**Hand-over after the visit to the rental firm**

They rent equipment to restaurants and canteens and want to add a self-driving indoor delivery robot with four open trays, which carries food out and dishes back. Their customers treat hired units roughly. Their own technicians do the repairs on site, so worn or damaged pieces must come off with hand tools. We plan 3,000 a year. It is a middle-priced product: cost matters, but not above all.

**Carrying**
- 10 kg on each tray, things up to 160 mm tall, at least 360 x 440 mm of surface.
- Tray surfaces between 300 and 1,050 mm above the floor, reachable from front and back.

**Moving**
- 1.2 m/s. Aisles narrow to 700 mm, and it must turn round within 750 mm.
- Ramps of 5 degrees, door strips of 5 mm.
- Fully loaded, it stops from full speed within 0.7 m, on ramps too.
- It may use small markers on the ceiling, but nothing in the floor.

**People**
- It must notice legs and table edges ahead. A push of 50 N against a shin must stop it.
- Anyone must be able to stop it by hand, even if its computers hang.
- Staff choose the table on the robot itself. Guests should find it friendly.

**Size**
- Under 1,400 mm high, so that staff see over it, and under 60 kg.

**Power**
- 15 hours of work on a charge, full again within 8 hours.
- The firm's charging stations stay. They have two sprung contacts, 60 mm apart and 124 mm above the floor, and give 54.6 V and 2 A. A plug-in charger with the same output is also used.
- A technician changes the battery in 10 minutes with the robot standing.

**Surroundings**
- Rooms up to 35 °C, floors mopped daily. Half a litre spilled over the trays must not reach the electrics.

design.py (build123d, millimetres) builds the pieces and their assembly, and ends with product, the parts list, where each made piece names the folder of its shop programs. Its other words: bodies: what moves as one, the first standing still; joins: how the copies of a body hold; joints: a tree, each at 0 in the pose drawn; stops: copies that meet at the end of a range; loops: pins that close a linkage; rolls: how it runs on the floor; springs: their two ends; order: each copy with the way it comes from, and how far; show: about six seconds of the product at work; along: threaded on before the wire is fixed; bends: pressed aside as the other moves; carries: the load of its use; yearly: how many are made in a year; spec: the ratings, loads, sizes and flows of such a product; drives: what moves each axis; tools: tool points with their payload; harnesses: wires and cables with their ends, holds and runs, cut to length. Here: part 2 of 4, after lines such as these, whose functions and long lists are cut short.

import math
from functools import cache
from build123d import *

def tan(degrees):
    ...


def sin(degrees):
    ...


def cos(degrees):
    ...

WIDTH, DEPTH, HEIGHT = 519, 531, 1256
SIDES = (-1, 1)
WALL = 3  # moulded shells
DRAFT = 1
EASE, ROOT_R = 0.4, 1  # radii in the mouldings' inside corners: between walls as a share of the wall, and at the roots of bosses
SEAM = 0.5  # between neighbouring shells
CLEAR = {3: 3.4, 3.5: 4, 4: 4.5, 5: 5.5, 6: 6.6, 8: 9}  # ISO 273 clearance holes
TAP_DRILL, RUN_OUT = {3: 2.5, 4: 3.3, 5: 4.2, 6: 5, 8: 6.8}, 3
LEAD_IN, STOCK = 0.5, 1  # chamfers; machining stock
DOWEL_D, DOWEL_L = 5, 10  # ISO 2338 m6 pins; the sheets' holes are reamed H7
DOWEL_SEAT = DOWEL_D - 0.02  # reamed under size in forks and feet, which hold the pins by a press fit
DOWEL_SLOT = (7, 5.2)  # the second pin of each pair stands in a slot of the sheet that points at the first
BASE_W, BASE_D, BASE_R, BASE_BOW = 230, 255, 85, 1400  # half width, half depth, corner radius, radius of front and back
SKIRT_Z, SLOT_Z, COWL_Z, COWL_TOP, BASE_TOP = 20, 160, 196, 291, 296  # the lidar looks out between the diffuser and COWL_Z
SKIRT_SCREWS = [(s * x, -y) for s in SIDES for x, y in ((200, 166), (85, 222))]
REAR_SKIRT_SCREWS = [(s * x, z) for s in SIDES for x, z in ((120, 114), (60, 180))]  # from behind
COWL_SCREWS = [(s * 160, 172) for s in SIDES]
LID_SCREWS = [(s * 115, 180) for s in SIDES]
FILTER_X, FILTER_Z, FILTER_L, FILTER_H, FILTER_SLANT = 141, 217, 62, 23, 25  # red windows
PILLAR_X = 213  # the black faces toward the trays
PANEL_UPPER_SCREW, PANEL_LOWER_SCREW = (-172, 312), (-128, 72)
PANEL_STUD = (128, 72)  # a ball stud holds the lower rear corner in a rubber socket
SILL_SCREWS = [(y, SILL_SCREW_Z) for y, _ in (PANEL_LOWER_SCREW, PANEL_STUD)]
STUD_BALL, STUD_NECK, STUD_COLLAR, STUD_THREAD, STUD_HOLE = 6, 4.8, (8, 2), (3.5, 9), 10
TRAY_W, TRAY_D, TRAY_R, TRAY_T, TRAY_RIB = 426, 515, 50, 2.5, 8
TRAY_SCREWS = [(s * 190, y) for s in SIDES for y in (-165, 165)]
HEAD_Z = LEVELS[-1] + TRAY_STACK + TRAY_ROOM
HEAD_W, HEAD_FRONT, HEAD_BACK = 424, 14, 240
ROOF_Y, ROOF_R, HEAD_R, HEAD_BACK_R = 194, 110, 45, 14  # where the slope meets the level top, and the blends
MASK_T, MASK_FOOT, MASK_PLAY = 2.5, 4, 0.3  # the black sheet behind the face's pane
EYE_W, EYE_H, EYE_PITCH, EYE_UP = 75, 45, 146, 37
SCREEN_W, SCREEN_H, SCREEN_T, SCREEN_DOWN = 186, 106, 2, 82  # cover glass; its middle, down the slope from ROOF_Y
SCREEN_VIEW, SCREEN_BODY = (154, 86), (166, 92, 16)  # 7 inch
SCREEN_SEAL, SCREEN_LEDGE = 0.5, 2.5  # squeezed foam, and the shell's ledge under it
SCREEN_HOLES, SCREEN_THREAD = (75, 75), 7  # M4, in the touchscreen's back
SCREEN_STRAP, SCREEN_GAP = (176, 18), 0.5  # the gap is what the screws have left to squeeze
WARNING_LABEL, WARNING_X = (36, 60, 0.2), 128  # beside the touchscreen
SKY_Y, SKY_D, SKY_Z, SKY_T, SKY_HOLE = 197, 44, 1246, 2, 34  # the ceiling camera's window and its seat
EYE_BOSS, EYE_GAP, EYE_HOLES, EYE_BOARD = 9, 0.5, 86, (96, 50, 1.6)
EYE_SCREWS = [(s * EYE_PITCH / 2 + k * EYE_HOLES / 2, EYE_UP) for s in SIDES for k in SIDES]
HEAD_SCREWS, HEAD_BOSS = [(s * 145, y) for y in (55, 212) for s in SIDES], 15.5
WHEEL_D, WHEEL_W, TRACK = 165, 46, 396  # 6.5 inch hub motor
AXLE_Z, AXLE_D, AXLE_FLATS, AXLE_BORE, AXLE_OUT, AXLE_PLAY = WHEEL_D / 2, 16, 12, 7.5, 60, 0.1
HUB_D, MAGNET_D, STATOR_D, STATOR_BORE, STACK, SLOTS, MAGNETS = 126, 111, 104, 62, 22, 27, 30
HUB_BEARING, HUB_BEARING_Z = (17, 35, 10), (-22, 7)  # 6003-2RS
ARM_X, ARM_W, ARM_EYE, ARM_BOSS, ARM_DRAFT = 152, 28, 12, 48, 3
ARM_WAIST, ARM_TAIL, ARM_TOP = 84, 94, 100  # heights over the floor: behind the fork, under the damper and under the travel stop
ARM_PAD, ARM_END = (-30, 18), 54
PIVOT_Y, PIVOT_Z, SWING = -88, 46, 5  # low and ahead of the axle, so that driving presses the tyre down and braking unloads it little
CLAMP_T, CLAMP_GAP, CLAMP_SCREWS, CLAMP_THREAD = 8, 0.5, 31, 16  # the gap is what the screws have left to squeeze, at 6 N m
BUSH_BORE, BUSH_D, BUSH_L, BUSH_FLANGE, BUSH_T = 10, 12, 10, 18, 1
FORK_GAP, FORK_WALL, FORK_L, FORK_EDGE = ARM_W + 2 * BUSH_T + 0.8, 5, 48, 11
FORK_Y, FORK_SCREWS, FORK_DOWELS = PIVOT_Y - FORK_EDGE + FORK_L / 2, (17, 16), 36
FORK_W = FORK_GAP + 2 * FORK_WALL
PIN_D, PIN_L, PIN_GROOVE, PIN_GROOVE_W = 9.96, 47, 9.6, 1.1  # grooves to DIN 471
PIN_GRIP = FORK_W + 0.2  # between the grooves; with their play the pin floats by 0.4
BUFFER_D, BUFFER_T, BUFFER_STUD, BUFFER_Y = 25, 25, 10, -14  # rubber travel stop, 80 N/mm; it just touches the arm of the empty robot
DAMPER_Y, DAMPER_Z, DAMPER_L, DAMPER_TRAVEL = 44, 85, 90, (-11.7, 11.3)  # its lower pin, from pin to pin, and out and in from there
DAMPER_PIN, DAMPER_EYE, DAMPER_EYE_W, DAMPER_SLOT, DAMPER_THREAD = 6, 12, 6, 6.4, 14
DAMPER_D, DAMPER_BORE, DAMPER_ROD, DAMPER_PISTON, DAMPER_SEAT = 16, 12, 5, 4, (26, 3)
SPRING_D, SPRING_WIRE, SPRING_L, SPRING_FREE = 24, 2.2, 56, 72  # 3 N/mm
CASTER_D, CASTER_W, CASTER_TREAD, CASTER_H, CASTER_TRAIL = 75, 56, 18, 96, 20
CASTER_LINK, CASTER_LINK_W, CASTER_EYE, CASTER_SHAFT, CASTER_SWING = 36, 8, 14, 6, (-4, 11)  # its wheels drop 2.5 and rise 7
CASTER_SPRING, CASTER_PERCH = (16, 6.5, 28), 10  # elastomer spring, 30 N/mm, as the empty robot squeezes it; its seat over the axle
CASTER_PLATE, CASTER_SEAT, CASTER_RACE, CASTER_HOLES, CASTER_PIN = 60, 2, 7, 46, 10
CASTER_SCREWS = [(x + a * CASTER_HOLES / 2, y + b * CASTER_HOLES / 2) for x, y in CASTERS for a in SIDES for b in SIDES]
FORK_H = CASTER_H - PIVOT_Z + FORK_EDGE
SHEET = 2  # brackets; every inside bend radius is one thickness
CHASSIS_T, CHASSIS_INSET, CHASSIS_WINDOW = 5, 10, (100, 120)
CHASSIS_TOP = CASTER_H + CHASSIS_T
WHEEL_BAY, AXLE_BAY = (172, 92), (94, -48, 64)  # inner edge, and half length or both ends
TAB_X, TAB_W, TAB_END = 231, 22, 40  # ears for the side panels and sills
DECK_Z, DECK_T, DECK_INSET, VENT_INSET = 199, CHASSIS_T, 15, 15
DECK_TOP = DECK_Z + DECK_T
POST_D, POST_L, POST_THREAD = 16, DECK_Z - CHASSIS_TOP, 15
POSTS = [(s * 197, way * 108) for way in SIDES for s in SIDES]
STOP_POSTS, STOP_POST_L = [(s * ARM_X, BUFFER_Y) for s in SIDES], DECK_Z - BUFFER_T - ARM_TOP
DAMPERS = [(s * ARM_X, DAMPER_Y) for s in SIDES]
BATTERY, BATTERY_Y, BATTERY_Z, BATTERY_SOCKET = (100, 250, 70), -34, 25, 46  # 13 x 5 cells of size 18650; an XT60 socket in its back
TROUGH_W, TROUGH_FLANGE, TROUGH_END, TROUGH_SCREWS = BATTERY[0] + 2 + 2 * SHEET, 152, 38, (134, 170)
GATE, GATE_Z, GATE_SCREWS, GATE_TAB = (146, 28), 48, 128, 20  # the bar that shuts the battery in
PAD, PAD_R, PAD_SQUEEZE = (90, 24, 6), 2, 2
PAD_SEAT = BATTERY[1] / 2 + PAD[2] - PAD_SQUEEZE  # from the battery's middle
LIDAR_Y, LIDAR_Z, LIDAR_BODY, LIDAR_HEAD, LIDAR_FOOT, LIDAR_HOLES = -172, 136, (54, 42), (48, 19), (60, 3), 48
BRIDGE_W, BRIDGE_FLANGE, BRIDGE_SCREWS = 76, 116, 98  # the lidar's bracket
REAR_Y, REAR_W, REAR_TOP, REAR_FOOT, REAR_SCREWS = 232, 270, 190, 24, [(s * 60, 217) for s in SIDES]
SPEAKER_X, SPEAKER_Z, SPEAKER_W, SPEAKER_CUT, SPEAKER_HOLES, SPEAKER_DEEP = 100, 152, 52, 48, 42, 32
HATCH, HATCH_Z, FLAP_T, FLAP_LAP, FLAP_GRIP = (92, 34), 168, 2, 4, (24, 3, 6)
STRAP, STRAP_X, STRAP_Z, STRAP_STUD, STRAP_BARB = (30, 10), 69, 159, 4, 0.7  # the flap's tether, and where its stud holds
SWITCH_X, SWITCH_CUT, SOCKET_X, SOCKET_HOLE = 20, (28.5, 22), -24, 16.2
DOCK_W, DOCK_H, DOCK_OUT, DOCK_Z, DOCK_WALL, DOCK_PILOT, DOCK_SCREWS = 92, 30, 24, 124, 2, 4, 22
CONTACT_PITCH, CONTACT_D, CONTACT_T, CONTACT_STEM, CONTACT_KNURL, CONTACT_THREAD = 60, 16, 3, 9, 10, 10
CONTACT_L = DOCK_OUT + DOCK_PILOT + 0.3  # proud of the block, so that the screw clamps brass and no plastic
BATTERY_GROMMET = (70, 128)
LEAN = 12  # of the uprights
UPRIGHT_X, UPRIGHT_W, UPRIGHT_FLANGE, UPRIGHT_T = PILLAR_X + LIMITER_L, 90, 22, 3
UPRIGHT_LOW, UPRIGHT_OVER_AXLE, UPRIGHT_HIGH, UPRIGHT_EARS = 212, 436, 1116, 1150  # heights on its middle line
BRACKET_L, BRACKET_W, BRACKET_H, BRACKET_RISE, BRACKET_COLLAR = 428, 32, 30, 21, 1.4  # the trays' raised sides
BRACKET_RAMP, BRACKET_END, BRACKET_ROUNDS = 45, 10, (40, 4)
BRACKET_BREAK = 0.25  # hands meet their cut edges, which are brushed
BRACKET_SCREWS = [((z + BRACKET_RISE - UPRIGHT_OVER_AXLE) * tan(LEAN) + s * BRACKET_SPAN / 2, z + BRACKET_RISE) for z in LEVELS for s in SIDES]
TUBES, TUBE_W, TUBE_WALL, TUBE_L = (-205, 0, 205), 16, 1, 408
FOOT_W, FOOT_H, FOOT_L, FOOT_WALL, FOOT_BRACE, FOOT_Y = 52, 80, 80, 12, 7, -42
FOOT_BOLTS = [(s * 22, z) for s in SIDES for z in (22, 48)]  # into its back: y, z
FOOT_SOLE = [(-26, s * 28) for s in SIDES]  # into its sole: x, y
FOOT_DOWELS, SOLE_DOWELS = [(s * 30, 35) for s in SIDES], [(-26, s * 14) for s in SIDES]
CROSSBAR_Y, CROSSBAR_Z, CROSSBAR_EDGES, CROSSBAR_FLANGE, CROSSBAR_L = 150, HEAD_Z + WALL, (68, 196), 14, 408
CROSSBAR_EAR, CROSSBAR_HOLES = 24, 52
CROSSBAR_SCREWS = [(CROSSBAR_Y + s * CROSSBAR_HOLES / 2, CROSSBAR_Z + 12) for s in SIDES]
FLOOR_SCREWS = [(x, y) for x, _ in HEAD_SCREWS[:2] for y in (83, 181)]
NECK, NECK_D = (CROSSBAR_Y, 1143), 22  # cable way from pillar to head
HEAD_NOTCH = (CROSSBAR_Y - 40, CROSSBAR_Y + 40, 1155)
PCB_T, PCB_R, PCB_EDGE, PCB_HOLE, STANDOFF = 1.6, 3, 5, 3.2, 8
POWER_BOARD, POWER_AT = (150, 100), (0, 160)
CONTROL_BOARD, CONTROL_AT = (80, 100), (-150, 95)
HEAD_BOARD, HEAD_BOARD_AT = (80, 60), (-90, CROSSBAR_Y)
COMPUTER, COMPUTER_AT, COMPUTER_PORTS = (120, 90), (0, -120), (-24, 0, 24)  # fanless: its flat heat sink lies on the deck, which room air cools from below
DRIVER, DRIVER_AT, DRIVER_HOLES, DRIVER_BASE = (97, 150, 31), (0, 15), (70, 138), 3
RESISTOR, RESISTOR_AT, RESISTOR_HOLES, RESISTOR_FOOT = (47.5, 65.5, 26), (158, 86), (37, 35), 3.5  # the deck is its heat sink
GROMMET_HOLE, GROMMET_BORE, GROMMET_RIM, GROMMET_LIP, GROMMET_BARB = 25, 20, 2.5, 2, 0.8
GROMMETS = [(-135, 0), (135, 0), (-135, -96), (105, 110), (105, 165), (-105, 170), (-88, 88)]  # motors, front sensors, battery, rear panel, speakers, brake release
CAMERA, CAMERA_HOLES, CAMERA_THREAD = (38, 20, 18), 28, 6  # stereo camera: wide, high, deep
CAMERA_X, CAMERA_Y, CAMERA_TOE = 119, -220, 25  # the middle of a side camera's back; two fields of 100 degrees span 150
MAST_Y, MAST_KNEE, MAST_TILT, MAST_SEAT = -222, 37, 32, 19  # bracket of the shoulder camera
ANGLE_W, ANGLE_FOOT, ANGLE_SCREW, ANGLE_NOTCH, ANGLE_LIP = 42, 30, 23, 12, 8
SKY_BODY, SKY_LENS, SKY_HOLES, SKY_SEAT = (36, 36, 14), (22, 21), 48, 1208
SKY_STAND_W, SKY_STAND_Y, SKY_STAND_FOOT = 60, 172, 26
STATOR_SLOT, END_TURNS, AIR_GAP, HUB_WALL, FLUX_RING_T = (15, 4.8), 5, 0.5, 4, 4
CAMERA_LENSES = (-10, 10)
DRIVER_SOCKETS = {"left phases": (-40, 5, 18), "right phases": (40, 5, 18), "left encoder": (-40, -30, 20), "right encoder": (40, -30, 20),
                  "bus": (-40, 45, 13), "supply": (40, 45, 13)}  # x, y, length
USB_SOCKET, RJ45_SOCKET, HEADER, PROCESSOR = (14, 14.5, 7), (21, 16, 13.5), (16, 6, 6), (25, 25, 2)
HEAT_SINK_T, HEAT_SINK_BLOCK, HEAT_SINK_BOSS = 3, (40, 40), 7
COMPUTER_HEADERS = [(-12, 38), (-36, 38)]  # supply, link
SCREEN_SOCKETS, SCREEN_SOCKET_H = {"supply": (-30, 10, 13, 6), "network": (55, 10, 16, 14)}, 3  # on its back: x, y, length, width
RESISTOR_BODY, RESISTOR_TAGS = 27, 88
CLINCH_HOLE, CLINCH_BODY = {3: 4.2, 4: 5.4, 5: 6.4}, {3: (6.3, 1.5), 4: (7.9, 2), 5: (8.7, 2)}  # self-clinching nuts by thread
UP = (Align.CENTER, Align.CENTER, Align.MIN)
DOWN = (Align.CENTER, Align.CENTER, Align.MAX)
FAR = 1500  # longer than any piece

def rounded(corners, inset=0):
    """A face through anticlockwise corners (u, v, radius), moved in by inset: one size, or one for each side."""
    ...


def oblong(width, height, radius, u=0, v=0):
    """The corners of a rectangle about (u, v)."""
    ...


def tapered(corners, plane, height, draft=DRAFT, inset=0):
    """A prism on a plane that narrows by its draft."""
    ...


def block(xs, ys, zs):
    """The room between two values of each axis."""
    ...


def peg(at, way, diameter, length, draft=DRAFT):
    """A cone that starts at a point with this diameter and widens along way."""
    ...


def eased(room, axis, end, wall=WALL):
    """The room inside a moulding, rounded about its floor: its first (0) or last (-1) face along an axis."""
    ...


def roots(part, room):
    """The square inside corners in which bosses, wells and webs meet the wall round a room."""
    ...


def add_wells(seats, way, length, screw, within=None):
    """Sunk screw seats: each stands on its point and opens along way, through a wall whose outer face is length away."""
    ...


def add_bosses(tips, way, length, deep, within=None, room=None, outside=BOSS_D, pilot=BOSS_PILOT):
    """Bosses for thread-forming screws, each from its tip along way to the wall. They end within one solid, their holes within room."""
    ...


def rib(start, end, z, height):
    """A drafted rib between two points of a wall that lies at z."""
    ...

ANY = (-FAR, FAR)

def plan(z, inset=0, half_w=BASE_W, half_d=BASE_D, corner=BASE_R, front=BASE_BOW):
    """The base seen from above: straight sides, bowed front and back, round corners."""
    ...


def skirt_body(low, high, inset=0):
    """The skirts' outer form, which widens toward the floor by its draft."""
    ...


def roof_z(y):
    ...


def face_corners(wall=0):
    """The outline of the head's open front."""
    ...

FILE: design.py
def make_face_mask():
    """Bonded behind the pane: it hides the inside of the head, carries both displays and locates the pane in the shell"""
    with BuildPart() as mask:
        add(tapered([(u, max(v, MASK_FOOT), r) for u, v, r in face_corners(WALL + 2 * MASK_PLAY)], Plane.XY, -MASK_T))
        for side in SIDES:
            add(tapered(oblong(EYE_W, EYE_H, 3, side * EYE_PITCH / 2, EYE_UP), Plane.XY, -MASK_T, -DRAFT, -MASK_PLAY), mode=Mode.SUBTRACT)
        add_bosses([(x, y, -EYE_BOSS) for x, y in EYE_SCREWS], (0, 0, 1), EYE_BOSS - MASK_T, EYE_BOSS - MASK_T, outside=4.8, pilot=1.75)
    return mask.part


def make_head_floor():
    """The head's underside, with towers that reach up to the shell's bosses"""
    w, front, back = HEAD_W / 2 - WALL - 0.8, HEAD_FRONT + 0.8, HEAD_BACK - WALL - SEAM
    y0, y1 = HEAD_NOTCH[:2]
    right = [(w, front, 1), (w, y0, 0), (HEAD_W / 2, y0, 1), (HEAD_W / 2, y1, 1), (w, y1, 0), (w, back, HEAD_BACK_R - WALL)]
    with BuildPart() as floor:
        add(tapered(right + [(-x, y, r) for x, y, r in right[::-1]], Plane.XY.offset(HEAD_Z), WALL))
        add([rib((10 - w, y), (w - 10, y), HEAD_Z + WALL, 6) for y in (front + 18, back - 10)])
        for pair in (HEAD_SCREWS[:2], HEAD_SCREWS[2:]):
            top = roof_z(pair[0][1]) - HEAD_BOSS
            add_wells([(x, y, top) for x, y in pair], (0, 0, -1), top - HEAD_Z, 3.5)
        cut_holes(Plane.XY.offset(HEAD_Z), WALL, (CLEAR[4], FLOOR_SCREWS + STAND_HOLES))
    return floor.part


def make_ceiling_window():
    with BuildPart() as pane:
        Cylinder(SKY_D / 2, SKY_T, align=UP)
    return pane.part


def make_screen_seal():
    """Foam between the touchscreen's border and the shell's ledge"""
    with BuildPart() as seal:
        with BuildSketch():
            RectangleRounded(SCREEN_W - 1, SCREEN_H - 1, 5)
            RectangleRounded(SCREEN_BODY[0] + 4, SCREEN_BODY[1] + 6, 2, mode=Mode.SUBTRACT)
        extrude(amount=SCREEN_SEAL)
    return seal.part


def make_screen_strap():
    """Screwed to the touchscreen's back; its ends bear on the ledge from inside. z = 0 is the face of the glass."""
    x, low, high = SCREEN_STRAP[0] / 2, -SCREEN_T - SCREEN_BODY[2] - SCREEN_GAP - SHEET, -SCREEN_T - SCREEN_SEAL - SCREEN_LEDGE
    with BuildPart() as strap:
        extrude(Plane.XZ * folded([(-x, high), (-x, low), (x, low), (x, high)], SHEET), SCREEN_STRAP[1] / 2, both=True)
        cut_holes(Plane.XY.offset(low), SHEET, (CLEAR[4], [(s * SCREEN_HOLES[0] / 2, 0) for s in SIDES]))
    return strap.part


def make_warning_label():
    return slab(WARNING_LABEL, 3)


def make_hatch_flap():
    """A soft cover over the main switch and the charging socket. The bead on its lip snaps behind the wall; open, it hangs by its strap"""
    inside = Plane.XZ.offset(2 - BASE_D)
    tip = inside.offset(4)
    hatch = oblong(*HATCH, 6, 0, HATCH_Z)
    stud, behind = (STRAP_X, BASE_D - 9, STRAP_Z), skirt_body(0, BASE_TOP, WALL + 0.2)
    with BuildPart() as flap:
        add(tapered(hatch, inside, -8, inset=-FLAP_LAP))
        add(tapered(oblong(*STRAP, 4, STRAP_X + (STRAP[1] - STRAP[0]) / 2, STRAP_Z), inside.offset(1), -8))
        add(skirt_body(0, BASE_TOP), mode=Mode.SUBTRACT)
        bead = tapered(hatch, tip, -4, -18) & behind
        add(tapered(hatch, tip, -12, -2, -0.1) + bead - tapered(hatch, tip, -12, 2, FLAP_T))
        add([peg(stud, (0, 1, 0), STRAP_STUD - 2 * STRAP_BARB, 5, 19) & behind, peg(Vector(stud) + (0, 3), (0, 1, 0), STRAP_STUD, 9, 0)])
        add(skirt_body(0, BASE_TOP, -FLAP_T), mode=Mode.INTERSECT)
        add(tapered(oblong(*FLAP_GRIP[:2], 1, 0, HATCH_Z - HATCH[1] / 2), Plane.XZ.offset(-BASE_D - FLAP_T / 2), -FLAP_GRIP[2], 3))
    return flap.part


# ---------------------------------------------------------------- chassis and frame

def grid(width, length, centre=(0, 0)):
    """The four corners of a hole pattern."""
    return [(centre[0] + a * width / 2, centre[1] + b * length / 2) for a in SIDES for b in SIDES]


def board_holes(size, centre=(0, 0)):
    return grid(size[0] - 2 * PCB_EDGE, size[1] - 2 * PCB_EDGE, centre)


def folded(points, thick):
    """The section of a bent sheet that lies to the left of a line of points."""
    points = [Vector(p) for p in points]
    ways = [(b - a).normalized() for a, b in zip(points, points[1:])]
    near, far = [], []
    for point, a, b in zip(points, ways[:1] + ways, ways + ways[-1:]):
        bend = a.cross(b).Z
        other = point + Vector(0, 0, 1).cross(a + b) * thick / (1 + a.dot(b))
        radii = (0, 0) if abs(bend) < 1e-9 else (2 * thick, thick) if bend > 0 else (thick, 2 * thick)
        near.append((point.X, point.Y, radii[0]))
        far.append((other.X, other.Y, radii[1]))
    return rounded(near + far[::-1])


def cut_dowel_seats(plane, deep, pins):
    """For each pair of dowels, which stand in line along the product's Y: a reamed hole and a slot."""
    cut_holes(plane, deep, (DOWEL_D, pins[1::2]))
    with BuildSketch(plane) as slots:
        with Locations(*pins[::2]):
            SlotOverall(*DOWEL_SLOT, rotation=plane.x_dir.get_angle(Vector(0, 1, 0)))
    extrude(slots.sketch, deep, mode=Mode.SUBTRACT)


def cut_holes(plane, deep, *patterns):
    """Holes from a plane along its normal; each pattern is a diameter and its points."""
    add([peg(plane.from_local_coords(point), plane.z_dir, diameter, deep, 0) for diameter, points in patterns for point in points], mode=Mode.SUBTRACT)


FORK_HOLES = [hole for s in SIDES for hole in grid(*FORK_SCREWS, (s * ARM_X, FORK_Y))]
FORK_PINS = [(s * ARM_X, FORK_Y + k * FORK_DOWELS / 2) for s in SIDES for k in SIDES]
TROUGH_HOLES = grid(*TROUGH_SCREWS, (0, BATTERY_Y))
GATE_HOLES = [(s * GATE_SCREWS / 2, GATE_Z) for s in SIDES]
BRIDGE_HOLES = [(s * BRIDGE_SCREWS / 2, LIDAR_Y) for s in SIDES]
CHASSIS_TAPS = [(5, CASTER_SCREWS + FORK_HOLES + TROUGH_HOLES)]


def make_chassis():
    (x0, y0), (x1, front, back) = WHEEL_BAY, AXLE_BAY
    bay = [(WIDTH, y0, 0), (x0, y0, 6), (x0, back, 4), (x1, back, 8), (x1, front, 8), (x0, front, 4), (x0, -y0, 6), (WIDTH, -y0, 0)]
    with BuildPart() as plate:
        extrude(plan(0, CHASSIS_INSET), CHASSIS_T)
        ears = folded([(CHASSIS_T - TAB_X, TAB_END - CASTER_H), (CHASSIS_T - TAB_X, 0), (TAB_X - CHASSIS_T, 0), (TAB_X - CHASSIS_T, TAB_END - CASTER_H)], CHASSIS_T)
        for (y, z), hole in ((PANEL_LOWER_SCREW, 4), (PANEL_STUD, STUD_HOLE)):
            extrude(Plane.XZ.offset(-y) * ears, TAB_W / 2, both=True)
            cut_holes(Plane.YZ.offset(-TAB_X), 2 * TAB_X, (hole, [(y, z - CASTER_H)]))
        cut_holes(Plane.YZ.offset(-TAB_X), 2 * TAB_X, (5, [(y, z - CASTER_H) for y, z in SILL_SCREWS]))
        for opening in (bay, [(-x, y, r) for x, y, r in bay[::-1]], oblong(*CHASSIS_WINDOW, 10, 0, BATTERY_Y)):
            extrude(rounded(opening), CHASSIS_T, mode=Mode.SUBTRACT)
        cut_holes(Plane.XY, CHASSIS_T, *CHASSIS_TAPS, (CLEAR[6], POSTS), (CLEAR[5], BRIDGE_HOLES + REAR_SCREWS), (GROMMET_HOLE, [BATTERY_GROMMET]))
        cut_holes(Plane.XY, CHASSIS_T, (CLEAR[5], SKIRT_SCREWS))  # a size over their screws, for the scatter of the moulded skirt
        cut_dowel_seats(Plane.XY, CHASSIS_T, FORK_PINS)
    return plate.part


SIDE_CAMERAS = [Location((s * CAMERA_X, CAMERA_Y, DECK_TOP), (0, 0, s * CAMERA_TOE)) for s in SIDES]
MAST = Pos(0, MAST_Y, DECK_TOP)
ANGLE_HOLES = [tuple((at * Pos(s * CAMERA_HOLES / 2, ANGLE_SCREW)).position)[:2] for at in SIDE_CAMERAS + [MAST] for s in SIDES]
DECK_STANDOFFS = board_holes(POWER_BOARD, POWER_AT) + board_holes(CONTROL_BOARD, CONTROL_AT)
COMPUTER_HOLES = board_holes(COMPUTER, COMPUTER_AT)
COWL_HOLES = [(x, way * y) for way in SIDES for x, y in COWL_SCREWS]
LID_HOLES = [(x, way * y) for way in SIDES for x, y in LID_SCREWS]
SOLE_HOLES = [(s * (UPRIGHT_X + x), FOOT_Y + y) for s in SIDES for x, y in FOOT_SOLE]
SOLE_PINS = [(s * (UPRIGHT_X + x), FOOT_Y + y) for s in SIDES for x, y in SOLE_DOWELS]
DECK_TAPS = [(3, DECK_STANDOFFS + COMPUTER_HOLES + ANGLE_HOLES), (4, COWL_HOLES + grid(*DRIVER_HOLES, DRIVER_AT) + grid(*RESISTOR_HOLES, RESISTOR_AT))]


def make_deck():
    with BuildPart() as deck:
        extrude(plan(0, DECK_INSET), DECK_T)
        cut_holes(Plane.XY, DECK_T, *DECK_TAPS, (CLEAR[6], POSTS + STOP_POSTS + DAMPERS), (CLEAR[8], SOLE_HOLES), (GROMMET_HOLE, GROMMETS))
        cut_dowel_seats(Plane.XY, DECK_T, SOLE_PINS)
        extrude(rounded(oblong(*POWER_BOARD, 25, *POWER_AT), VENT_INSET), DECK_T, mode=Mode.SUBTRACT)  # air for the power board
    return deck.part


def spacer(length):
    """A round bar with a blind M6 hole in each end."""
    with BuildPart() as post:
        Cylinder(POST_D / 2, length, align=UP)
        chamfer(post.edges().filter_by(GeomType.CIRCLE), LEAD_IN)
        for z, way in ((0, 1), (length, -1)):
            add([peg((0, 0, z), (0, 0, way), 6, POST_THREAD, 0), peg((0, 0, z), (0, 0, way), TAP_DRILL[6], POST_THREAD + RUN_OUT, 0)], mode=Mode.SUBTRACT)
    return post.part


def make_post():
    return spacer(POST_L)


def make_stop_post():
    """Hangs under the deck and carries a travel stop."""
    return spacer(STOP_POST_L)


def make_battery_trough():
    """Hangs under the chassis. The battery slides out at its open back, between the two tabs for the gate."""
    x, low, out = TROUGH_W / 2, BATTERY_Z - CASTER_H, TROUGH_FLANGE / 2
    front, half, gate = -PAD_SEAT - SHEET, PAD_SEAT - 3 * SHEET, GATE_Z + SHEET - CASTER_H
    with BuildPart() as trough:
        extrude(Plane.XZ * folded([(-out, 0), (-x, 0), (-x, low), (x, low), (x, 0), (out, 0)], SHEET), half, both=True)
        extrude(Plane.YZ * folded([(front, low + TROUGH_END), (front, low), (0, low)], SHEET), PAD[0] / 2, both=True)
        for side in SIDES:
            tab = [(side * x, 0), (side * x, PAD_SEAT - SHEET), (side * GATE[0] / 2, PAD_SEAT - SHEET)]
            extrude(Plane.XY.offset(gate) * folded(tab[::side], SHEET), GATE_TAB / 2, both=True)
        cut_holes(Plane.XY, SHEET, (CLEAR[6], grid(*TROUGH_SCREWS)))
        cut_holes(Plane.XZ.offset(-PAD_SEAT), SHEET, (CLINCH_HOLE[4], [(x, gate) for x, _ in GATE_HOLES]))
    return trough.part


def make_battery_gate():
    with BuildPart() as gate:
        with BuildSketch():
            RectangleRounded(*GATE, 4)
            with GridLocations(GATE_SCREWS, 0, 2, 1):
                Circle(CLEAR[5] / 2, mode=Mode.SUBTRACT)
        extrude(amount=SHEET)
    return gate.part


def make_battery_pad():
    with BuildPart() as pad:
        with BuildSketch():
            RectangleRounded(*PAD[:2], PAD_R)
        extrude(amount=PAD[2])
    return pad.part


def make_lidar_bracket():
    x, top, out = BRIDGE_W / 2 - SHEET, LIDAR_Z - SHEET - CHASSIS_TOP, BRIDGE_FLANGE / 2
    with BuildPart() as bridge:
        extrude(Plane.XZ * folded([(-out, 0), (-x, 0), (-x, top), (x, top), (x, 0), (out, 0)], SHEET), LIDAR_FOOT[0] / 2, both=True)
        cut_holes(Plane.XY, top + SHEET, (CLINCH_HOLE[5], [(x, 0) for x, _ in BRIDGE_HOLES]), (CLINCH_HOLE[3], grid(LIDAR_HOLES, LIDAR_HOLES)))
    return bridge.part


SPEAKER_SCREWS = [hole for s in SIDES for hole in grid(SPEAKER_HOLES, SPEAKER_HOLES, (s * SPEAKER_X, SPEAKER_Z))]


def make_rear_panel():
    """Carries the speakers, the main switch, the charging socket, the dock contacts and the rear skirt."""
    outside = Plane.XZ.offset(-REAR_Y)
    with BuildPart() as panel:
        extrude(Plane.YZ * folded([(REAR_Y - REAR_FOOT, CHASSIS_TOP), (REAR_Y, CHASSIS_TOP), (REAR_Y, REAR_TOP)], SHEET), REAR_W / 2, both=True)
        fillet(panel.edges().filter_by(Axis.Y).group_by(Axis.Z)[-1], 5)
        cut_holes(Plane.XY.offset(CHASSIS_TOP), SHEET, (CLINCH_HOLE[5], REAR_SCREWS))
        cut_holes(outside, SHEET, (SPEAKER_CUT, [(s * SPEAKER_X, SPEAKER_Z) for s in SIDES]), (CLINCH_HOLE[3], SPEAKER_SCREWS), (CLINCH_HOLE[4], REAR_SKIRT_SCREWS), (SOCKET_HOLE, [(SOCKET_X, HATCH_Z)]),
                  (CONTACT_STEM + 2 * DOCK_WALL + 1.5, [(s * CONTACT_PITCH / 2, DOCK_Z) for s in SIDES]), (CLEAR[3.5], [(s * DOCK_SCREWS / 2, DOCK_Z) for s in SIDES]))
        extrude(outside * rounded(oblong(*SWITCH_CUT, 0, SWITCH_X, HATCH_Z)), SHEET, mode=Mode.SUBTRACT)
    return panel.part


def dock_moulding():
    """Insulates the two dock contacts; its rim stands on z = 0."""
    outline = oblong(DOCK_W, DOCK_H, 4)
    room = eased(tapered(outline, Plane.XY, DOCK_OUT - DOCK_WALL, inset=DOCK_WALL), Axis.Z, -1, DOCK_WALL)
    with BuildPart() as dock:
        add(tapered(outline, Plane.XY, DOCK_OUT))
        add(room, mode=Mode.SUBTRACT)
        for side in SIDES:
            add(peg((side * CONTACT_PITCH / 2, 0, -DOCK_PILOT), (0, 0, 1), CONTACT_STEM + 2 * DOCK_WALL + 0.5, DOCK_OUT + DOCK_PILOT - 1))
            add(peg((side * CONTACT_PITCH / 2, 0, DOCK_OUT), (0, 0, -1), CONTACT_STEM - 2 * CONTACT_KNURL * tan(DRAFT), DOCK_OUT + DOCK_PILOT), mode=Mode.SUBTRACT)
        fillet(roots(dock.part, room), ROOT_R)
        add_bosses([(side * DOCK_SCREWS / 2, 0, 0) for side in SIDES], (0, 0, 1), DOCK_OUT - 1, DOCK_OUT - DOCK_WALL)
    return dock.part


def make_dock_block():
    with BuildPart() as dock:
        add(dock_moulding())
        with GridLocations(CONTACT_PITCH, 0, 2, 1):  # straight seats for the knurls
            Hole(CONTACT_STEM / 2)
    return dock.part


def make_dock_contact():
    """Its stem is knurled under the head, and pressed into the block so that it can't turn."""
    with BuildPart() as contact:
        Cylinder(CONTACT_D / 2, CONTACT_T, align=UP)
        Cylinder(CONTACT_STEM / 2, CONTACT_L, align=DOWN)
        rims = contact.edges().filter_by(GeomType.CIRCLE).sort_by(Axis.Z)
        chamfer([rims[0], rims[-1]], LEAD_IN)
        add([peg((0, 0, -CONTACT_L), (0, 0, 1), 4, CONTACT_THREAD, 0), peg((0, 0, -CONTACT_L), (0, 0, 1), TAP_DRILL[4], CONTACT_THREAD + RUN_OUT, 0)], mode=Mode.SUBTRACT)
    return contact.part


def camera_bracket(line, seat):
    """An angle that stands on the deck and holds a camera's back on the plane seat; the lead leaves through a notch."""
    with BuildPart() as angle:
        extrude(Plane.YZ * folded(line, SHEET), ANGLE_W / 2, both=True)
        cut_holes(Plane.XY, SHEET, (CLEAR[3], [(s * CAMERA_HOLES / 2, ANGLE_SCREW) for s in SIDES]))
        cut_holes(seat.offset(-SHEET), SHEET, (CLEAR[3], [(s * CAMERA_HOLES / 2, 0) for s in SIDES]))
        extrude(seat * rounded(oblong(ANGLE_NOTCH, CAMERA[1], 3, 0, CAMERA[1] / 4)), -SHEET, mode=Mode.SUBTRACT)
    return angle.part


ANGLE_SEAT = Plane(origin=(0, 0, FILTER_Z - DECK_TOP), x_dir=(1, 0, 0), z_dir=(0, -1, 0))
MAST_PLANE = Plane(origin=(0, MAST_SEAT * sin(MAST_TILT), MAST_KNEE + MAST_SEAT * cos(MAST_TILT)), x_dir=(1, 0, 0), z_dir=(0, -cos(MAST_TILT), sin(MAST_TILT)))


def make_camera_angle():
    return camera_bracket([(0, ANGLE_SEAT.origin.Z + ANGLE_LIP), (0, 0), (ANGLE_FOOT, 0)], ANGLE_SEAT)


def make_camera_mast():
    tip = MAST_PLANE.from_local_coords((0, ANGLE_LIP))
    return camera_bracket([(tip.Y, tip.Z), (0, MAST_KNEE), (0, 0), (ANGLE_FOOT, 0)], MAST_PLANE)


def foot_section():
    """Outline and hollow of the extruded corner that stands each upright on the deck."""
    rise = (FOOT_H - FOOT_WALL) / (FOOT_W - FOOT_WALL)
    outline = [(0, 0, 1), (0, FOOT_H, 1), (-FOOT_WALL, FOOT_H, 2), (-FOOT_W, FOOT_WALL, 2), (-FOOT_W, 0, 1)]
    hollow = [(-FOOT_WALL, FOOT_WALL, 2), (-FOOT_WALL, FOOT_H - FOOT_BRACE * rise, 2), (FOOT_BRACE - FOOT_W, FOOT_WALL, 2)]
    return outline, hollow


def make_upright_foot():
    outline, hollow = foot_section()
    with BuildPart() as foot:
        extrude(Plane.XZ * rounded(outline), FOOT_L / 2, both=True)
        extrude(Plane.XZ * rounded(hollow), FOOT_L / 2, both=True, mode=Mode.SUBTRACT)
        cut_holes(Plane.XY, FOOT_WALL, (8, FOOT_SOLE), (DOWEL_SEAT, SOLE_DOWELS))
        cut_holes(Plane.YZ.offset(-FOOT_WALL), FOOT_WALL, (8, FOOT_BOLTS), (DOWEL_SEAT, FOOT_DOWELS))
    return foot.part


def upright_y(z):
    """The middle line of the uprights."""
    return (z - UPRIGHT_OVER_AXLE) * tan(LEAN)


UPRIGHT_BOLTS = [(FOOT_Y + y, DECK_TOP + z) for y, z in FOOT_BOLTS]
UPRIGHT_PINS = [(FOOT_Y + y, DECK_TOP + z) for y, z in FOOT_DOWELS]

@cache
def make_right_upright():
    """A channel that opens outward; two ears at its top take the crossbar and let the cables pass between them."""
    half, length = UPRIGHT_W / 2, (UPRIGHT_HIGH - UPRIGHT_LOW) / cos(LEAN)
    start = Plane(origin=(UPRIGHT_X, upright_y(UPRIGHT_LOW), UPRIGHT_LOW), x_dir=(1, 0, 0), z_dir=(0, sin(LEAN), cos(LEAN)))
    web = Plane.YZ.offset(UPRIGHT_X)
    low, wide = UPRIGHT_HIGH - 12, half - 2 * UPRIGHT_T - 2
    with BuildPart() as upright:
        extrude(start * folded([(UPRIGHT_FLANGE, half), (0, half), (0, -half), (UPRIGHT_FLANGE, -half)], UPRIGHT_T), length)
        extrude(web * rounded([(upright_y(z) + s * wide, z, r) for s, z, r in ((-1, low, 0), (1, low, 0), (1, UPRIGHT_EARS, 4), (-1, UPRIGHT_EARS, 4))]), UPRIGHT_T)
        extrude(web * rounded(oblong(NECK_D + 4, 2 * NECK_D, 8, NECK[0], NECK[1] + 6)), UPRIGHT_T, mode=Mode.SUBTRACT)
        cut_holes(web, UPRIGHT_T, (CLEAR[8], UPRIGHT_BOLTS), (CLINCH_HOLE[5], BRACKET_SCREWS), (CLEAR[5], CROSSBAR_SCREWS))
        cut_dowel_seats(web, UPRIGHT_T, UPRIGHT_PINS)
    return upright.part


def make_left_upright():
    with BuildPart() as upright:
        add(make_right_upright())
        mirror(about=Plane.YZ, mode=Mode.REPLACE)
    return upright.part


STAND_HOLES = [(s * (SKY_STAND_W / 2 - 9), SKY_STAND_Y - SKY_STAND_FOOT + 9) for s in SIDES]
SKY_SCREWS = [(s * SKY_HOLES / 2, SKY_Y) for s in SIDES]


def make_crossbar():
    (front, back), top = CROSSBAR_EDGES, CROSSBAR_Z + CROSSBAR_FLANGE
    ears = folded([(-PILLAR_X, UPRIGHT_EARS), (-PILLAR_X, CROSSBAR_Z), (PILLAR_X, CROSSBAR_Z), (PILLAR_X, UPRIGHT_EARS)], SHEET)
    with BuildPart() as bar:
        extrude(Plane.YZ * folded([(front, top), (front, CROSSBAR_Z), (back, CROSSBAR_Z), (back, top)], SHEET), CROSSBAR_L / 2, both=True)
        for y, _ in CROSSBAR_SCREWS:
            extrude(Plane.XZ.offset(-y) * ears, CROSSBAR_EAR / 2, both=True)
        cut_holes(Plane.YZ.offset(-PILLAR_X), 2 * PILLAR_X, (CLINCH_HOLE[5], CROSSBAR_SCREWS))
        cut_holes(Plane.XY.offset(CROSSBAR_Z), SHEET, (CLINCH_HOLE[4], FLOOR_SCREWS), (CLEAR[4], STAND_HOLES), (CLINCH_HOLE[3], board_holes(HEAD_BOARD, HEAD_BOARD_AT)))
    return bar.part


def make_camera_stand():
    """Holds the ceiling camera level under its window."""
    low, high = CROSSBAR_Z + SHEET, SKY_SEAT - SHEET
    with BuildPart() as stand:
        extrude(Plane.YZ * folded([(SKY_STAND_Y - SKY_STAND_FOOT, low), (SKY_STAND_Y, low), (SKY_STAND_Y, high), (SKY_Y + SKY_BODY[1] / 2, high)], SHEET), SKY_STAND_W / 2, both=True)
        cut_holes(Plane.XY.offset(low), SHEET, (CLINCH_HOLE[4], STAND_HOLES))
        cut_holes(Plane.XY.offset(high), SHEET, (CLINCH_HOLE[3], SKY_SCREWS))
    return stand.part


def tray_bracket(side):
    """A tray's raised side: an angle whose back lies on x = 0, and on whose lower leg, at z = 0, the tray stands."""
    half = BRACKET_L / 2
    end = [(half, -SHEET, 0), (half, BRACKET_END, BRACKET_ROUNDS[1]), (half - BRACKET_RAMP, BRACKET_H, BRACKET_ROUNDS[0])]
    with BuildPart() as bracket:
        extrude(Plane.XZ * folded([(-BRACKET_W, -SHEET), (0, -SHEET), (0, BRACKET_H)], SHEET), half, both=True)
        extrude(Plane.YZ * rounded(end + [(-y, z, r) for y, z, r in end[::-1]]), BRACKET_W, both=True, mode=Mode.INTERSECT)
        rim = [face for face in bracket.faces() if min(edge.length for edge in face.edges()) < 1.1 * SHEET]
        chamfer([edge for face in rim for edge in face.edges() if sum(edge in other.edges() for other in rim) == 1], BRACKET_BREAK)
        cut_holes(Plane.YZ.offset(-SHEET), SHEET, (CLEAR[5], [(side * y, BRACKET_RISE) for y, _ in BRACKET_SCREWS]))
        threads = [(x - PILLAR_X, y) for x, y in TRAY_SCREWS if x > 0]
        add([peg((x, y, -SHEET), (0, 0, -1), 4 + SHEET, BRACKET_COLLAR, 0) for x, y in threads])  # drawn collars for M4
        cut_holes(Plane.XY.offset(-SHEET - BRACKET_COLLAR), SHEET + BRACKET_COLLAR, (4, threads))
    return bracket.part


def make_left_bracket():
    return tray_bracket(-1)


def make_right_bracket():
    return tray_bracket(1)


def make_tray_tube():
    with BuildPart() as tube:
        with BuildSketch(Plane.YZ):
            RectangleRounded(TUBE_W, TRAY_RIB, 1.5 * TUBE_WALL)
            RectangleRounded(TUBE_W - 2 * TUBE_WALL, TRAY_RIB - 2 * TUBE_WALL, 0.5 * TUBE_WALL, mode=Mode.SUBTRACT)
        extrude(amount=TUBE_L / 2, both=True)
    return tube.part


# ---------------------------------------------------------------- suspension

ARM_SOLE, ARM_SOLE_END = AXLE_Z - AXLE_FLATS / 2 + CLAMP_GAP, ARM_BOSS / 2 + 4  # the face toward the clamp
CLAMP_HOLES = [(0, side * CLAMP_SCREWS / 2) for side in SIDES]
ARM_SLOT_Y = DAMPER_Y - DAMPER_EYE / 2 - 1  # the middle of the slot's round end


@cache
def arm_forging():
    """The arm as forged, with stock on its eye, its sole and its pad. Its origin lies on the floor under the axle."""
    sole, top = ARM_SOLE - 1.5 * STOCK, ARM_TOP + 1.5 * STOCK
    nose, keel = PIVOT_Y - ARM_EYE, PIVOT_Z - ARM_EYE
    outline = [(nose, keel, ARM_EYE), (PIVOT_Y + 5, keel, ARM_EYE), (-ARM_SOLE_END - 3, sole, 8), (ARM_END, sole, 8), (ARM_END, ARM_TAIL, 8),
               (ARM_PAD[1] + top - ARM_TAIL, ARM_TAIL, 5), (ARM_PAD[1], top, 5), (ARM_PAD[0], top, 5), (AXLE_BAY[1] + 2, ARM_WAIST, 8), (nose, PIVOT_Z + ARM_EYE, ARM_EYE)]
    with BuildPart() as arm:
        for side in SIDES:
            add(tapered(outline, Plane.YZ, side * ARM_W / 2, ARM_DRAFT))
            add(peg((side * (ARM_W / 2 + STOCK), PIVOT_Y, PIVOT_Z), (-side, 0, 0), BUSH_FLANGE + 2, STOCK, 30))
    return arm.part


def make_suspension_arm():
    with BuildPart() as arm:
        add(arm_forging())
        add(block((-ARM_W / 2, ARM_W / 2), ANY, (0, ARM_TOP)), mode=Mode.INTERSECT)
        add(block(ANY, (-ARM_SOLE_END, FAR), (0, ARM_SOLE)), mode=Mode.SUBTRACT)
        with Locations((0, 0, AXLE_Z)):  # seat for the axle's flats
            Box(ARM_W, AXLE_D + AXLE_PLAY, AXLE_FLATS, mode=Mode.SUBTRACT)
        with BuildSketch(Plane.XY.offset(ARM_SOLE)):  # for the damper's eye
            SlotCenterPoint((0, ARM_END), (0, ARM_SLOT_Y), DAMPER_SLOT)
        extrude(amount=ARM_TOP - ARM_SOLE, mode=Mode.SUBTRACT)
        cut_holes(Plane.YZ.offset(-ARM_W / 2), ARM_W, (BUSH_D, [(PIVOT_Y, PIVOT_Z)]), (DAMPER_PIN, [(DAMPER_Y, DAMPER_Z)]))  # H7
        add([peg((side * (ARM_W / 2 - LEAD_IN), PIVOT_Y, PIVOT_Z), (side, 0, 0), BUSH_D, LEAD_IN, 45) for side in SIDES], mode=Mode.SUBTRACT)
        cut_holes(Plane.XY.offset(ARM_SOLE), CLAMP_THREAD, (6, CLAMP_HOLES))
        cut_holes(Plane.XY.offset(ARM_SOLE), CLAMP_THREAD + RUN_OUT, (TAP_DRILL[6], CLAMP_HOLES))
    return arm.part


def make_axle_clamp():
    with BuildPart() as clamp:
        with BuildSketch():
            RectangleRounded(ARM_W, ARM_BOSS + 4, 4)
            with GridLocations(0, CLAMP_SCREWS, 1, 2):
                Circle(CLEAR[6] / 2, mode=Mode.SUBTRACT)
        extrude(amount=CLAMP_T)
    return clamp.part


def fork_section():
    right = [(FORK_GAP / 2, -FORK_WALL, 2), (FORK_GAP / 2, -FORK_H, 2), (FORK_W / 2, -FORK_H, 1), (FORK_W / 2, 0, 1)]
    return right + [(-x, z, r) for x, z, r in right[::-1]]


def make_pivot_fork():
    """Hangs under the chassis; its two dowels set the wheel's toe."""
    with BuildPart() as fork:
        extrude(Plane.XZ * rounded(fork_section()), FORK_L / 2, both=True)
        cut_holes(Plane.XY.offset(-FORK_WALL), FORK_WALL, (CLEAR[5], grid(*FORK_SCREWS)), (DOWEL_SEAT, [(0, side * FORK_DOWELS / 2) for side in SIDES]))
        cut_holes(Plane.YZ.offset(-FORK_W / 2), FORK_W, (BUSH_BORE, [(PIVOT_Y - FORK_Y, PIVOT_Z - CASTER_H)]))  # H7
    return fork.part


def make_pivot_pin():
    with BuildPart() as pin:
        Cylinder(PIN_D / 2, PIN_L)
        chamfer(pin.edges().filter_by(GeomType.CIRCLE), LEAD_IN)
        with BuildSketch(Plane.XY.offset(PIN_GRIP / 2), Plane.XY.offset(-PIN_GRIP / 2 - PIN_GROOVE_W)):
            Circle(PIN_D)
            Circle(PIN_GROOVE / 2, mode=Mode.SUBTRACT)
        extrude(amount=PIN_GROOVE_W, mode=Mode.SUBTRACT)
    return pin.part


def ring(outside, inside, low, high):
    with BuildPart() as part:
        with BuildSketch(Plane.XY.offset(low)):
            Circle(outside / 2)
            Circle(inside / 2, mode=Mode.SUBTRACT)
        extrude(amount=high - low)
    return part.part


def make_travel_stop():
    """A rubber buffer under z = 0, bonded to its M6 stud."""
    with BuildPart() as buffer:
        Cylinder(BUFFER_D / 2, BUFFER_T, align=DOWN)
        Cylinder(3, BUFFER_STUD, align=UP)
    return buffer.part


# ---------------------------------------------------------------- bought damper with its coil spring and clevis; its lower pin lies along X at the origin

SPRING_LOW, SPRING_HIGH = (DAMPER_L - SPRING_L) / 2, (DAMPER_L + SPRING_L) / 2
PISTON_Z, CLEVIS_TOP = DAMPER_L / 2, DECK_Z - DAMPER_Z


def add_damper_eye(z):
    with BuildSketch(Plane.YZ) as eye:
        with Locations((0, z)):
            Circle(DAMPER_EYE / 2)
            Circle(DAMPER_PIN / 2 + 0.03, mode=Mode.SUBTRACT)
    extrude(eye.sketch, DAMPER_EYE_W / 2, both=True)


def make_damper_clevis():
    with BuildPart() as clevis:
        with Locations((0, 0, CLEVIS_TOP)):
            Cylinder(DAMPER_D / 2, CLEVIS_TOP - DAMPER_L + DAMPER_EYE / 2, align=DOWN)
        chamfer(clevis.edges().filter_by(GeomType.CIRCLE), LEAD_IN)
        with Locations((0, 0, DAMPER_L)):
            Box(DAMPER_SLOT, DAMPER_D, DAMPER_EYE + 2, mode=Mode.SUBTRACT)
            Cylinder(DAMPER_PIN / 2, DAMPER_SLOT, rotation=(0, 90, 0))
        cut_holes(Plane.XY.offset(CLEVIS_TOP - DAMPER_THREAD), DAMPER_THREAD, (6, [(0, 0)]))
    return clevis.part


def make_damper_body():
    """The ends of its bore stop the piston, and so the arm."""
    low, high = PISTON_Z + DAMPER_TRAVEL[0], PISTON_Z + DAMPER_PISTON + DAMPER_TRAVEL[1]
    with BuildPart() as body:
        with Locations((0, 0, SPRING_HIGH)):
            Cylinder(DAMPER_D / 2, SPRING_HIGH - low + DAMPER_SEAT[1], align=DOWN)
            Cylinder(DAMPER_SEAT[0] / 2, DAMPER_SEAT[1], align=UP)
            Cylinder(DAMPER_ROD / 2, SPRING_LOW - DAMPER_EYE / 2 + 1, align=UP)
        add_damper_eye(DAMPER_L)
        add([peg((0, 0, low), (0, 0, 1), DAMPER_BORE, high - low, 0), peg((0, 0, 0), (0, 0, 1), DAMPER_ROD + 0.1, low, 0)], mode=Mode.SUBTRACT)
    return body.part


def make_damper_rod():
    with BuildPart() as rod:
        add_damper_eye(0)
        with Locations((0, 0, PISTON_Z)):
            Cylinder(DAMPER_ROD / 2, PISTON_Z - DAMPER_EYE / 2 + 1, align=DOWN)
            Cylinder(DAMPER_BORE / 2 - 0.05, DAMPER_PISTON, align=UP)
        with Locations((0, 0, SPRING_LOW)):
            Cylinder(DAMPER_SEAT[0] / 2, DAMPER_SEAT[1], align=DOWN)
    return rod.part


def make_damper_spring():
    return ring(SPRING_D, SPRING_D - 2 * SPRING_WIRE, 0, SPRING_L)


# ---------------------------------------------------------------- bought hub motor, about its axis Z, which points outward

def make_motor_axle():
    with BuildPart() as axle:
        with BuildSketch(Plane.XY.offset(-AXLE_OUT)):
            Circle(AXLE_D / 2)
            Rectangle(AXLE_D, AXLE_FLATS, mode=Mode.INTERSECT)
        extrude(amount=AXLE_OUT)
        shoulder = ARM_X + ARM_W / 2 - TRACK / 2  # stops on the arm
        with Locations((0, 0, shoulder)):
            Cylinder(HUB_BEARING[0] / 2, HUB_BEARING_Z[1] + HUB_BEARING[2] - shoulder, align=UP)
        Cylinder(AXLE_BORE / 2, AXLE_OUT, align=DOWN, mode=Mode.SUBTRACT)
        add(peg((0, 0, -8), (0, 1, 0), AXLE_BORE - 1, AXLE_D, 0), mode=Mode.SUBTRACT)  # the leads come in here
    return axle.part


def make_motor_stator():
    with BuildPart() as stator:
        with BuildSketch():
            Circle(STATOR_D / 2)
            Circle(STATOR_BORE / 2, mode=Mode.SUBTRACT)
            with PolarLocations(STATOR_D / 2, SLOTS):
                Rectangle(2 * STATOR_SLOT[0], STATOR_SLOT[1], mode=Mode.SUBTRACT)
        extrude(amount=STACK / 2, both=True)
        add(ring(STATOR_BORE, HUB_BEARING[0], -2, 4))  # carrier
    return stator.part


def make_motor_winding():
    inner, outer = STATOR_D - 2 * STATOR_SLOT[0], STATOR_D - 6
    with BuildPart() as winding:
        with PolarLocations((inner + outer) / 4, SLOTS):
            Box((outer - inner) / 2 - 1, STATOR_SLOT[1] - 0.4, STACK)
        add([ring(outer, inner, z, z + END_TURNS) for z in (STACK / 2, -STACK / 2 - END_TURNS)])
    return winding.part


def make_motor_encoder():
    """Board with the Hall sensors and the magnetic encoder's pick-up."""
    return ring(STATOR_BORE - 2, HUB_BEARING[1], -2 - PCB_T, -2)


def make_motor_magnets():
    with BuildPart() as magnets:
        with BuildSketch():
            Circle(MAGNET_D / 2)
            Circle(STATOR_D / 2 + AIR_GAP, mode=Mode.SUBTRACT)
            with PolarLocations(STATOR_D / 2, MAGNETS):
                Rectangle(5, 1, mode=Mode.SUBTRACT)
        extrude(amount=STACK / 2, both=True)
    return magnets.part


def make_motor_flux_ring():
    """The steel back of the magnets, cast into the bell."""
    return ring(MAGNET_D + 2 * FLUX_RING_T, MAGNET_D, -STACK / 2, STACK / 2)


def make_motor_rotor():
    floor = HUB_BEARING_Z[1] + HUB_BEARING[2] + 0.5
    with BuildPart() as bell:
        add(ring(HUB_D, MAGNET_D, HUB_BEARING_Z[0] + HUB_WALL, floor))
        with Locations((0, 0, floor)):
            Cylinder(HUB_D / 2, HUB_WALL, align=UP)
        add(ring(HUB_BEARING[1] + 2 * HUB_WALL, HUB_BEARING[1], HUB_BEARING_Z[1], floor))
        add(make_motor_flux_ring(), mode=Mode.SUBTRACT)
    return bell.part


def make_motor_cover():
    low = HUB_BEARING_Z[0]
    with BuildPart() as cover:
        add([ring(HUB_D, HUB_BEARING[1], low, low + HUB_WALL), ring(HUB_BEARING[1] + 2 * HUB_WALL, HUB_BEARING[1], low, low + HUB_BEARING[2])])
        with Locations((0, 0, low)):
            with PolarLocations((HUB_D + MAGNET_D) / 4, 6):
                Cylinder(3, 1, align=DOWN)  # screw heads
    return cover.part


def make_motor_inner_race():
    return ring(sum(HUB_BEARING[:2]) / 2 - 0.1, HUB_BEARING[0], 0, HUB_BEARING[2])


def make_motor_outer_race():
    return ring(HUB_BEARING[1], sum(HUB_BEARING[:2]) / 2, 0, HUB_BEARING[2])


def make_tyre():
    with BuildPart() as tyre:
        Cylinder(WHEEL_D / 2, WHEEL_W)
        fillet(tyre.edges().filter_by(GeomType.CIRCLE), WHEEL_W / 4)
        Hole(HUB_D / 2)
    return tyre.part


# ---------------------------------------------------------------- bought sprung twin-wheel caster; its plate seats on z = 0 and it trails toward +X

CASTER_HUB_Z = CASTER_D / 2 - CASTER_H
CASTER_AXLE, CASTER_KNEE = (Location((x, 0, CASTER_HUB_Z), (90, 0, 0)) for x in (CASTER_TRAIL, CASTER_TRAIL - CASTER_LINK))
CASTER_GAP, CASTER_PIN_L = CASTER_W - 2 * CASTER_TREAD, CASTER_SEAT + CASTER_RACE + CASTER_PIN


def make_caster_plate():
    with BuildPart() as mount:
        with BuildSketch():
            RectangleRounded(CASTER_PLATE, CASTER_PLATE, 4)
            with GridLocations(CASTER_HOLES, CASTER_HOLES, 2, 2):
                Circle(3, mode=Mode.SUBTRACT)
        extrude(amount=-CASTER_SEAT)
        Cylinder(0.36 * CASTER_PLATE, CASTER_SEAT + CASTER_RACE, align=DOWN)  # ball race
        Cylinder(CASTER_PIN / 2, CASTER_PIN_L, align=DOWN)
    return mount.part


def make_caster_hood():
    """The swivelling yoke: a leg between the wheels for the link's pin, and a beam over the spring."""
    top, under, foot = -CASTER_SEAT - CASTER_RACE - 0.2, CASTER_HUB_Z + CASTER_PERCH + CASTER_SPRING[2], CASTER_HUB_Z - CASTER_EYE / 2
    front, back, tail = *(CASTER_KNEE.position.X + side * CASTER_EYE / 2 for side in SIDES), CASTER_TRAIL + CASTER_GAP / 2
    yoke = [(front, foot, 6), (back, foot, 6), (back, CASTER_HUB_Z + CASTER_EYE, 10), (CASTER_PIN / 2, under, 5), (tail, under, 1), (tail, top, 5), (front, top, 2)]
    with BuildPart() as hood:
        extrude(Plane.XZ * rounded(yoke), CASTER_GAP / 2 - 1, both=True)
        with Locations((0, 0, top)):
            Cylinder(0.36 * CASTER_PLATE, CASTER_SEAT, align=DOWN)  # ball race
        with Locations(CASTER_KNEE):
            Box(2 * CASTER_EYE, 1.5 * CASTER_EYE, CASTER_LINK_W + 0.4, mode=Mode.SUBTRACT)
            Cylinder(CASTER_SHAFT / 2, CASTER_GAP - 2)
        Cylinder(CASTER_PIN / 2 + 0.1, CASTER_PIN_L + 0.2, align=DOWN, mode=Mode.SUBTRACT)
    return hood.part


def make_caster_link():
    with BuildPart() as link:
        with BuildSketch(Plane(CASTER_KNEE)):
            SlotCenterPoint((CASTER_LINK / 2, 0), (0, 0), CASTER_EYE)
            Circle(CASTER_SHAFT / 2 + 0.05, mode=Mode.SUBTRACT)
        extrude(amount=CASTER_LINK_W / 2, both=True)
        with Locations(CASTER_AXLE):
            Cylinder(CASTER_EYE / 2, CASTER_GAP)
            Cylinder(CASTER_SHAFT / 2, CASTER_W - 8)  # axle
        add(peg(CASTER_AXLE.position, (0, 0, 1), CASTER_GAP - 2, CASTER_PERCH, 0))
    return link.part


def make_caster_spring():
    return ring(*CASTER_SPRING[:2], 0, CASTER_SPRING[2])


def make_caster_wheel():
    """About its axle Z; z = 0 is the middle of the caster."""
    with BuildPart() as wheel:
        with Locations((0, 0, CASTER_W / 2)):
            Cylinder(CASTER_D / 2, CASTER_TREAD - 0.3, align=DOWN)
        fillet(wheel.edges().filter_by(GeomType.CIRCLE), 2.5)
        add(ring(0.72 * CASTER_D, 0.24 * CASTER_D, CASTER_W / 2 - 1.5, CASTER_W / 2), mode=Mode.SUBTRACT)
        Cylinder(CASTER_SHAFT / 2 + 0.1, CASTER_W - 7.8, mode=Mode.SUBTRACT)
    return wheel.part


# ---------------------------------------------------------------- bought electrics

def slab(size, radius, low=0):
    """A block with round upright edges."""
    with BuildPart() as part:
        with BuildSketch(Plane.XY.offset(low)):
            RectangleRounded(*size[:2], radius)
        extrude(amount=size[2])
    return part.part


def make_battery():
    return slab(BATTERY, 5)


def make_lidar():
    with BuildPart() as lidar:
        add(slab((LIDAR_FOOT[0], *LIDAR_FOOT), 4))
        Cylinder(LIDAR_BODY[0] / 2, LIDAR_BODY[1], align=UP)
        Cylinder(LIDAR_HEAD[0] / 2, LIDAR_BODY[1] + LIDAR_HEAD[1], align=UP)
        fillet(lidar.edges().sort_by(Axis.Z)[-1], 3)
        cut_holes(Plane.XY, LIDAR_FOOT[1], (CLEAR[3], grid(LIDAR_HOLES, LIDAR_HOLES)))
    return lidar.part


def make_depth_camera():
    """Its back lies on z = 0; its two lenses look along Z."""
    with BuildPart() as camera:
        add(slab(CAMERA, 4))
        cut_holes(Plane.XY, CAMERA_THREAD, (3, [(s * CAMERA_HOLES / 2, 0) for s in SIDES]))
        cut_holes(Plane.XY.offset(CAMERA[2] - 1), 1, (9, [(x, 0) for x in CAMERA_LENSES]))
    return camera.part


def make_ceiling_camera():
    with BuildPart() as camera:
        add([slab(SKY_BODY, 3), slab((SKY_HOLES + 9, 12, SHEET), 3)])
        Cylinder(SKY_LENS[0] / 2, SKY_BODY[2] + SKY_LENS[1], align=UP)
        chamfer(camera.edges().sort_by(Axis.Z)[-1], 2)
        cut_holes(Plane.XY, SHEET, (CLEAR[3], [(s * SKY_HOLES / 2, 0) for s in SIDES]))
    return camera.part


def make_servo_driver():
    with BuildPart() as driver:
        add([slab((*DRIVER[:2], DRIVER_BASE), 3), slab((DRIVER[0], DRIVER_HOLES[1] - 14, DRIVER[2] - 6), 2)])
        for x, y, length in DRIVER_SOCKETS.values():
            with Locations((x, y)):
                Box(9, length, DRIVER[2], align=UP)
        with GridLocations(7, 0, 7, 1):  # fins
            Box(2, DRIVER_HOLES[1] - 24, DRIVER[2], align=UP)
        cut_holes(Plane.XY, DECK_T, (CLEAR[4], grid(*DRIVER_HOLES)))
    return driver.part


def make_brake_resistor():
    """A finned aluminium housing on a foot, with a solder tag at each end."""
    with BuildPart() as resistor:
        add(slab((*RESISTOR[:2], RESISTOR_FOOT), 1))
        extrude(Plane.XZ * rounded(oblong(RESISTOR_BODY, RESISTOR[2], 3, 0, RESISTOR[2] / 2)), RESISTOR[1] / 2, both=True)
        with Locations((0, 0, RESISTOR[2] / 2)):
            Cylinder(1.5, RESISTOR_TAGS, rotation=(90, 0, 0))
        with Locations((0, 0, RESISTOR[2])):
            with GridLocations(4, 0, 5, 1):
                Box(2, RESISTOR[1], 4, mode=Mode.SUBTRACT)
        cut_holes(Plane.XY, RESISTOR_FOOT, (CLEAR[4], grid(*RESISTOR_HOLES)))
    return resistor.part


def bare_board(size):
    with BuildPart() as board:
        with BuildSketch():
            RectangleRounded(*size, PCB_R)
            with Locations(*board_holes(size)):
                Circle(PCB_HOLE / 2, mode=Mode.SUBTRACT)
        extrude(amount=PCB_T)
    return board.part


def make_power_board():
    return bare_board(POWER_BOARD)


def make_control_board():
    return bare_board(CONTROL_BOARD)


def make_head_board():
    return bare_board(HEAD_BOARD)


def make_computer():
    """Five USB-A sockets and one RJ45 at its ends, two headers on top, the processor underneath."""
    with BuildPart() as computer:
        add(bare_board(COMPUTER))
        Box(*PROCESSOR, align=DOWN)
        for side in SIDES:
            for y in COMPUTER_PORTS:
                size = RJ45_SOCKET if side > 0 and y > 0 else USB_SOCKET
                with Locations((side * (COMPUTER[0] - size[0]) / 2, y, PCB_T)):
                    Box(*size, align=UP)
        with Locations(*[(x, y, PCB_T) for x, y in COMPUTER_HEADERS]):
            Box(*HEADER, align=UP)
    return computer.part


def make_computer_heat_sink():
    """A flat spreader as large as the board, with a block for the processor and a boss under each corner; it lies on z = 0."""
    with BuildPart() as sink:
        add(slab((*COMPUTER, HEAT_SINK_T), PCB_R))
        Box(*HEAT_SINK_BLOCK, STANDOFF - PROCESSOR[2], align=UP)
        with Locations(*board_holes(COMPUTER)):
            Cylinder(HEAT_SINK_BOSS / 2, STANDOFF, align=UP)
            Hole(CLEAR[3] / 2)
    return sink.part


def make_touchscreen():
    """Android panel computer; its glass lies flush with z = 0."""
    with BuildPart() as screen:
        add([slab((SCREEN_W, SCREEN_H, SCREEN_T), 6, -SCREEN_T), slab(SCREEN_BODY, 3, -SCREEN_T - SCREEN_BODY[2])])
        Box(*SCREEN_VIEW, SCREEN_T / 2, align=DOWN, mode=Mode.SUBTRACT)
        for x, y, *size in SCREEN_SOCKETS.values():
            with Locations((x, y, -SCREEN_T - SCREEN_BODY[2])):
                Box(*size, SCREEN_SOCKET_H, align=DOWN)
        cut_holes(Plane.XY.offset(-SCREEN_T - SCREEN_BODY[2]), SCREEN_THREAD, (4, grid(*SCREEN_HOLES)))
    return screen.part


def make_touchscreen_panel():
    with BuildPart() as panel:
        Box(*SCREEN_VIEW, SCREEN_T / 2, align=DOWN)
    return panel.part


def make_eye_display():
    return slab((EYE_W, EYE_H, EYE_BOSS - EYE_GAP), 3, -EYE_BOSS)


def make_eye_carrier():
    with BuildPart() as board:
        add(slab(EYE_BOARD, 2, -EYE_BOSS - PCB_T))
        with Locations((0, 0, -EYE_BOSS - PCB_T)):
            Box(*HEADER, align=DOWN)
        cut_holes(Plane.XY.offset(-EYE_BOSS - PCB_T), PCB_T, (2.6, [(s * EYE_HOLES / 2, 0) for s in SIDES]))
    return board.part
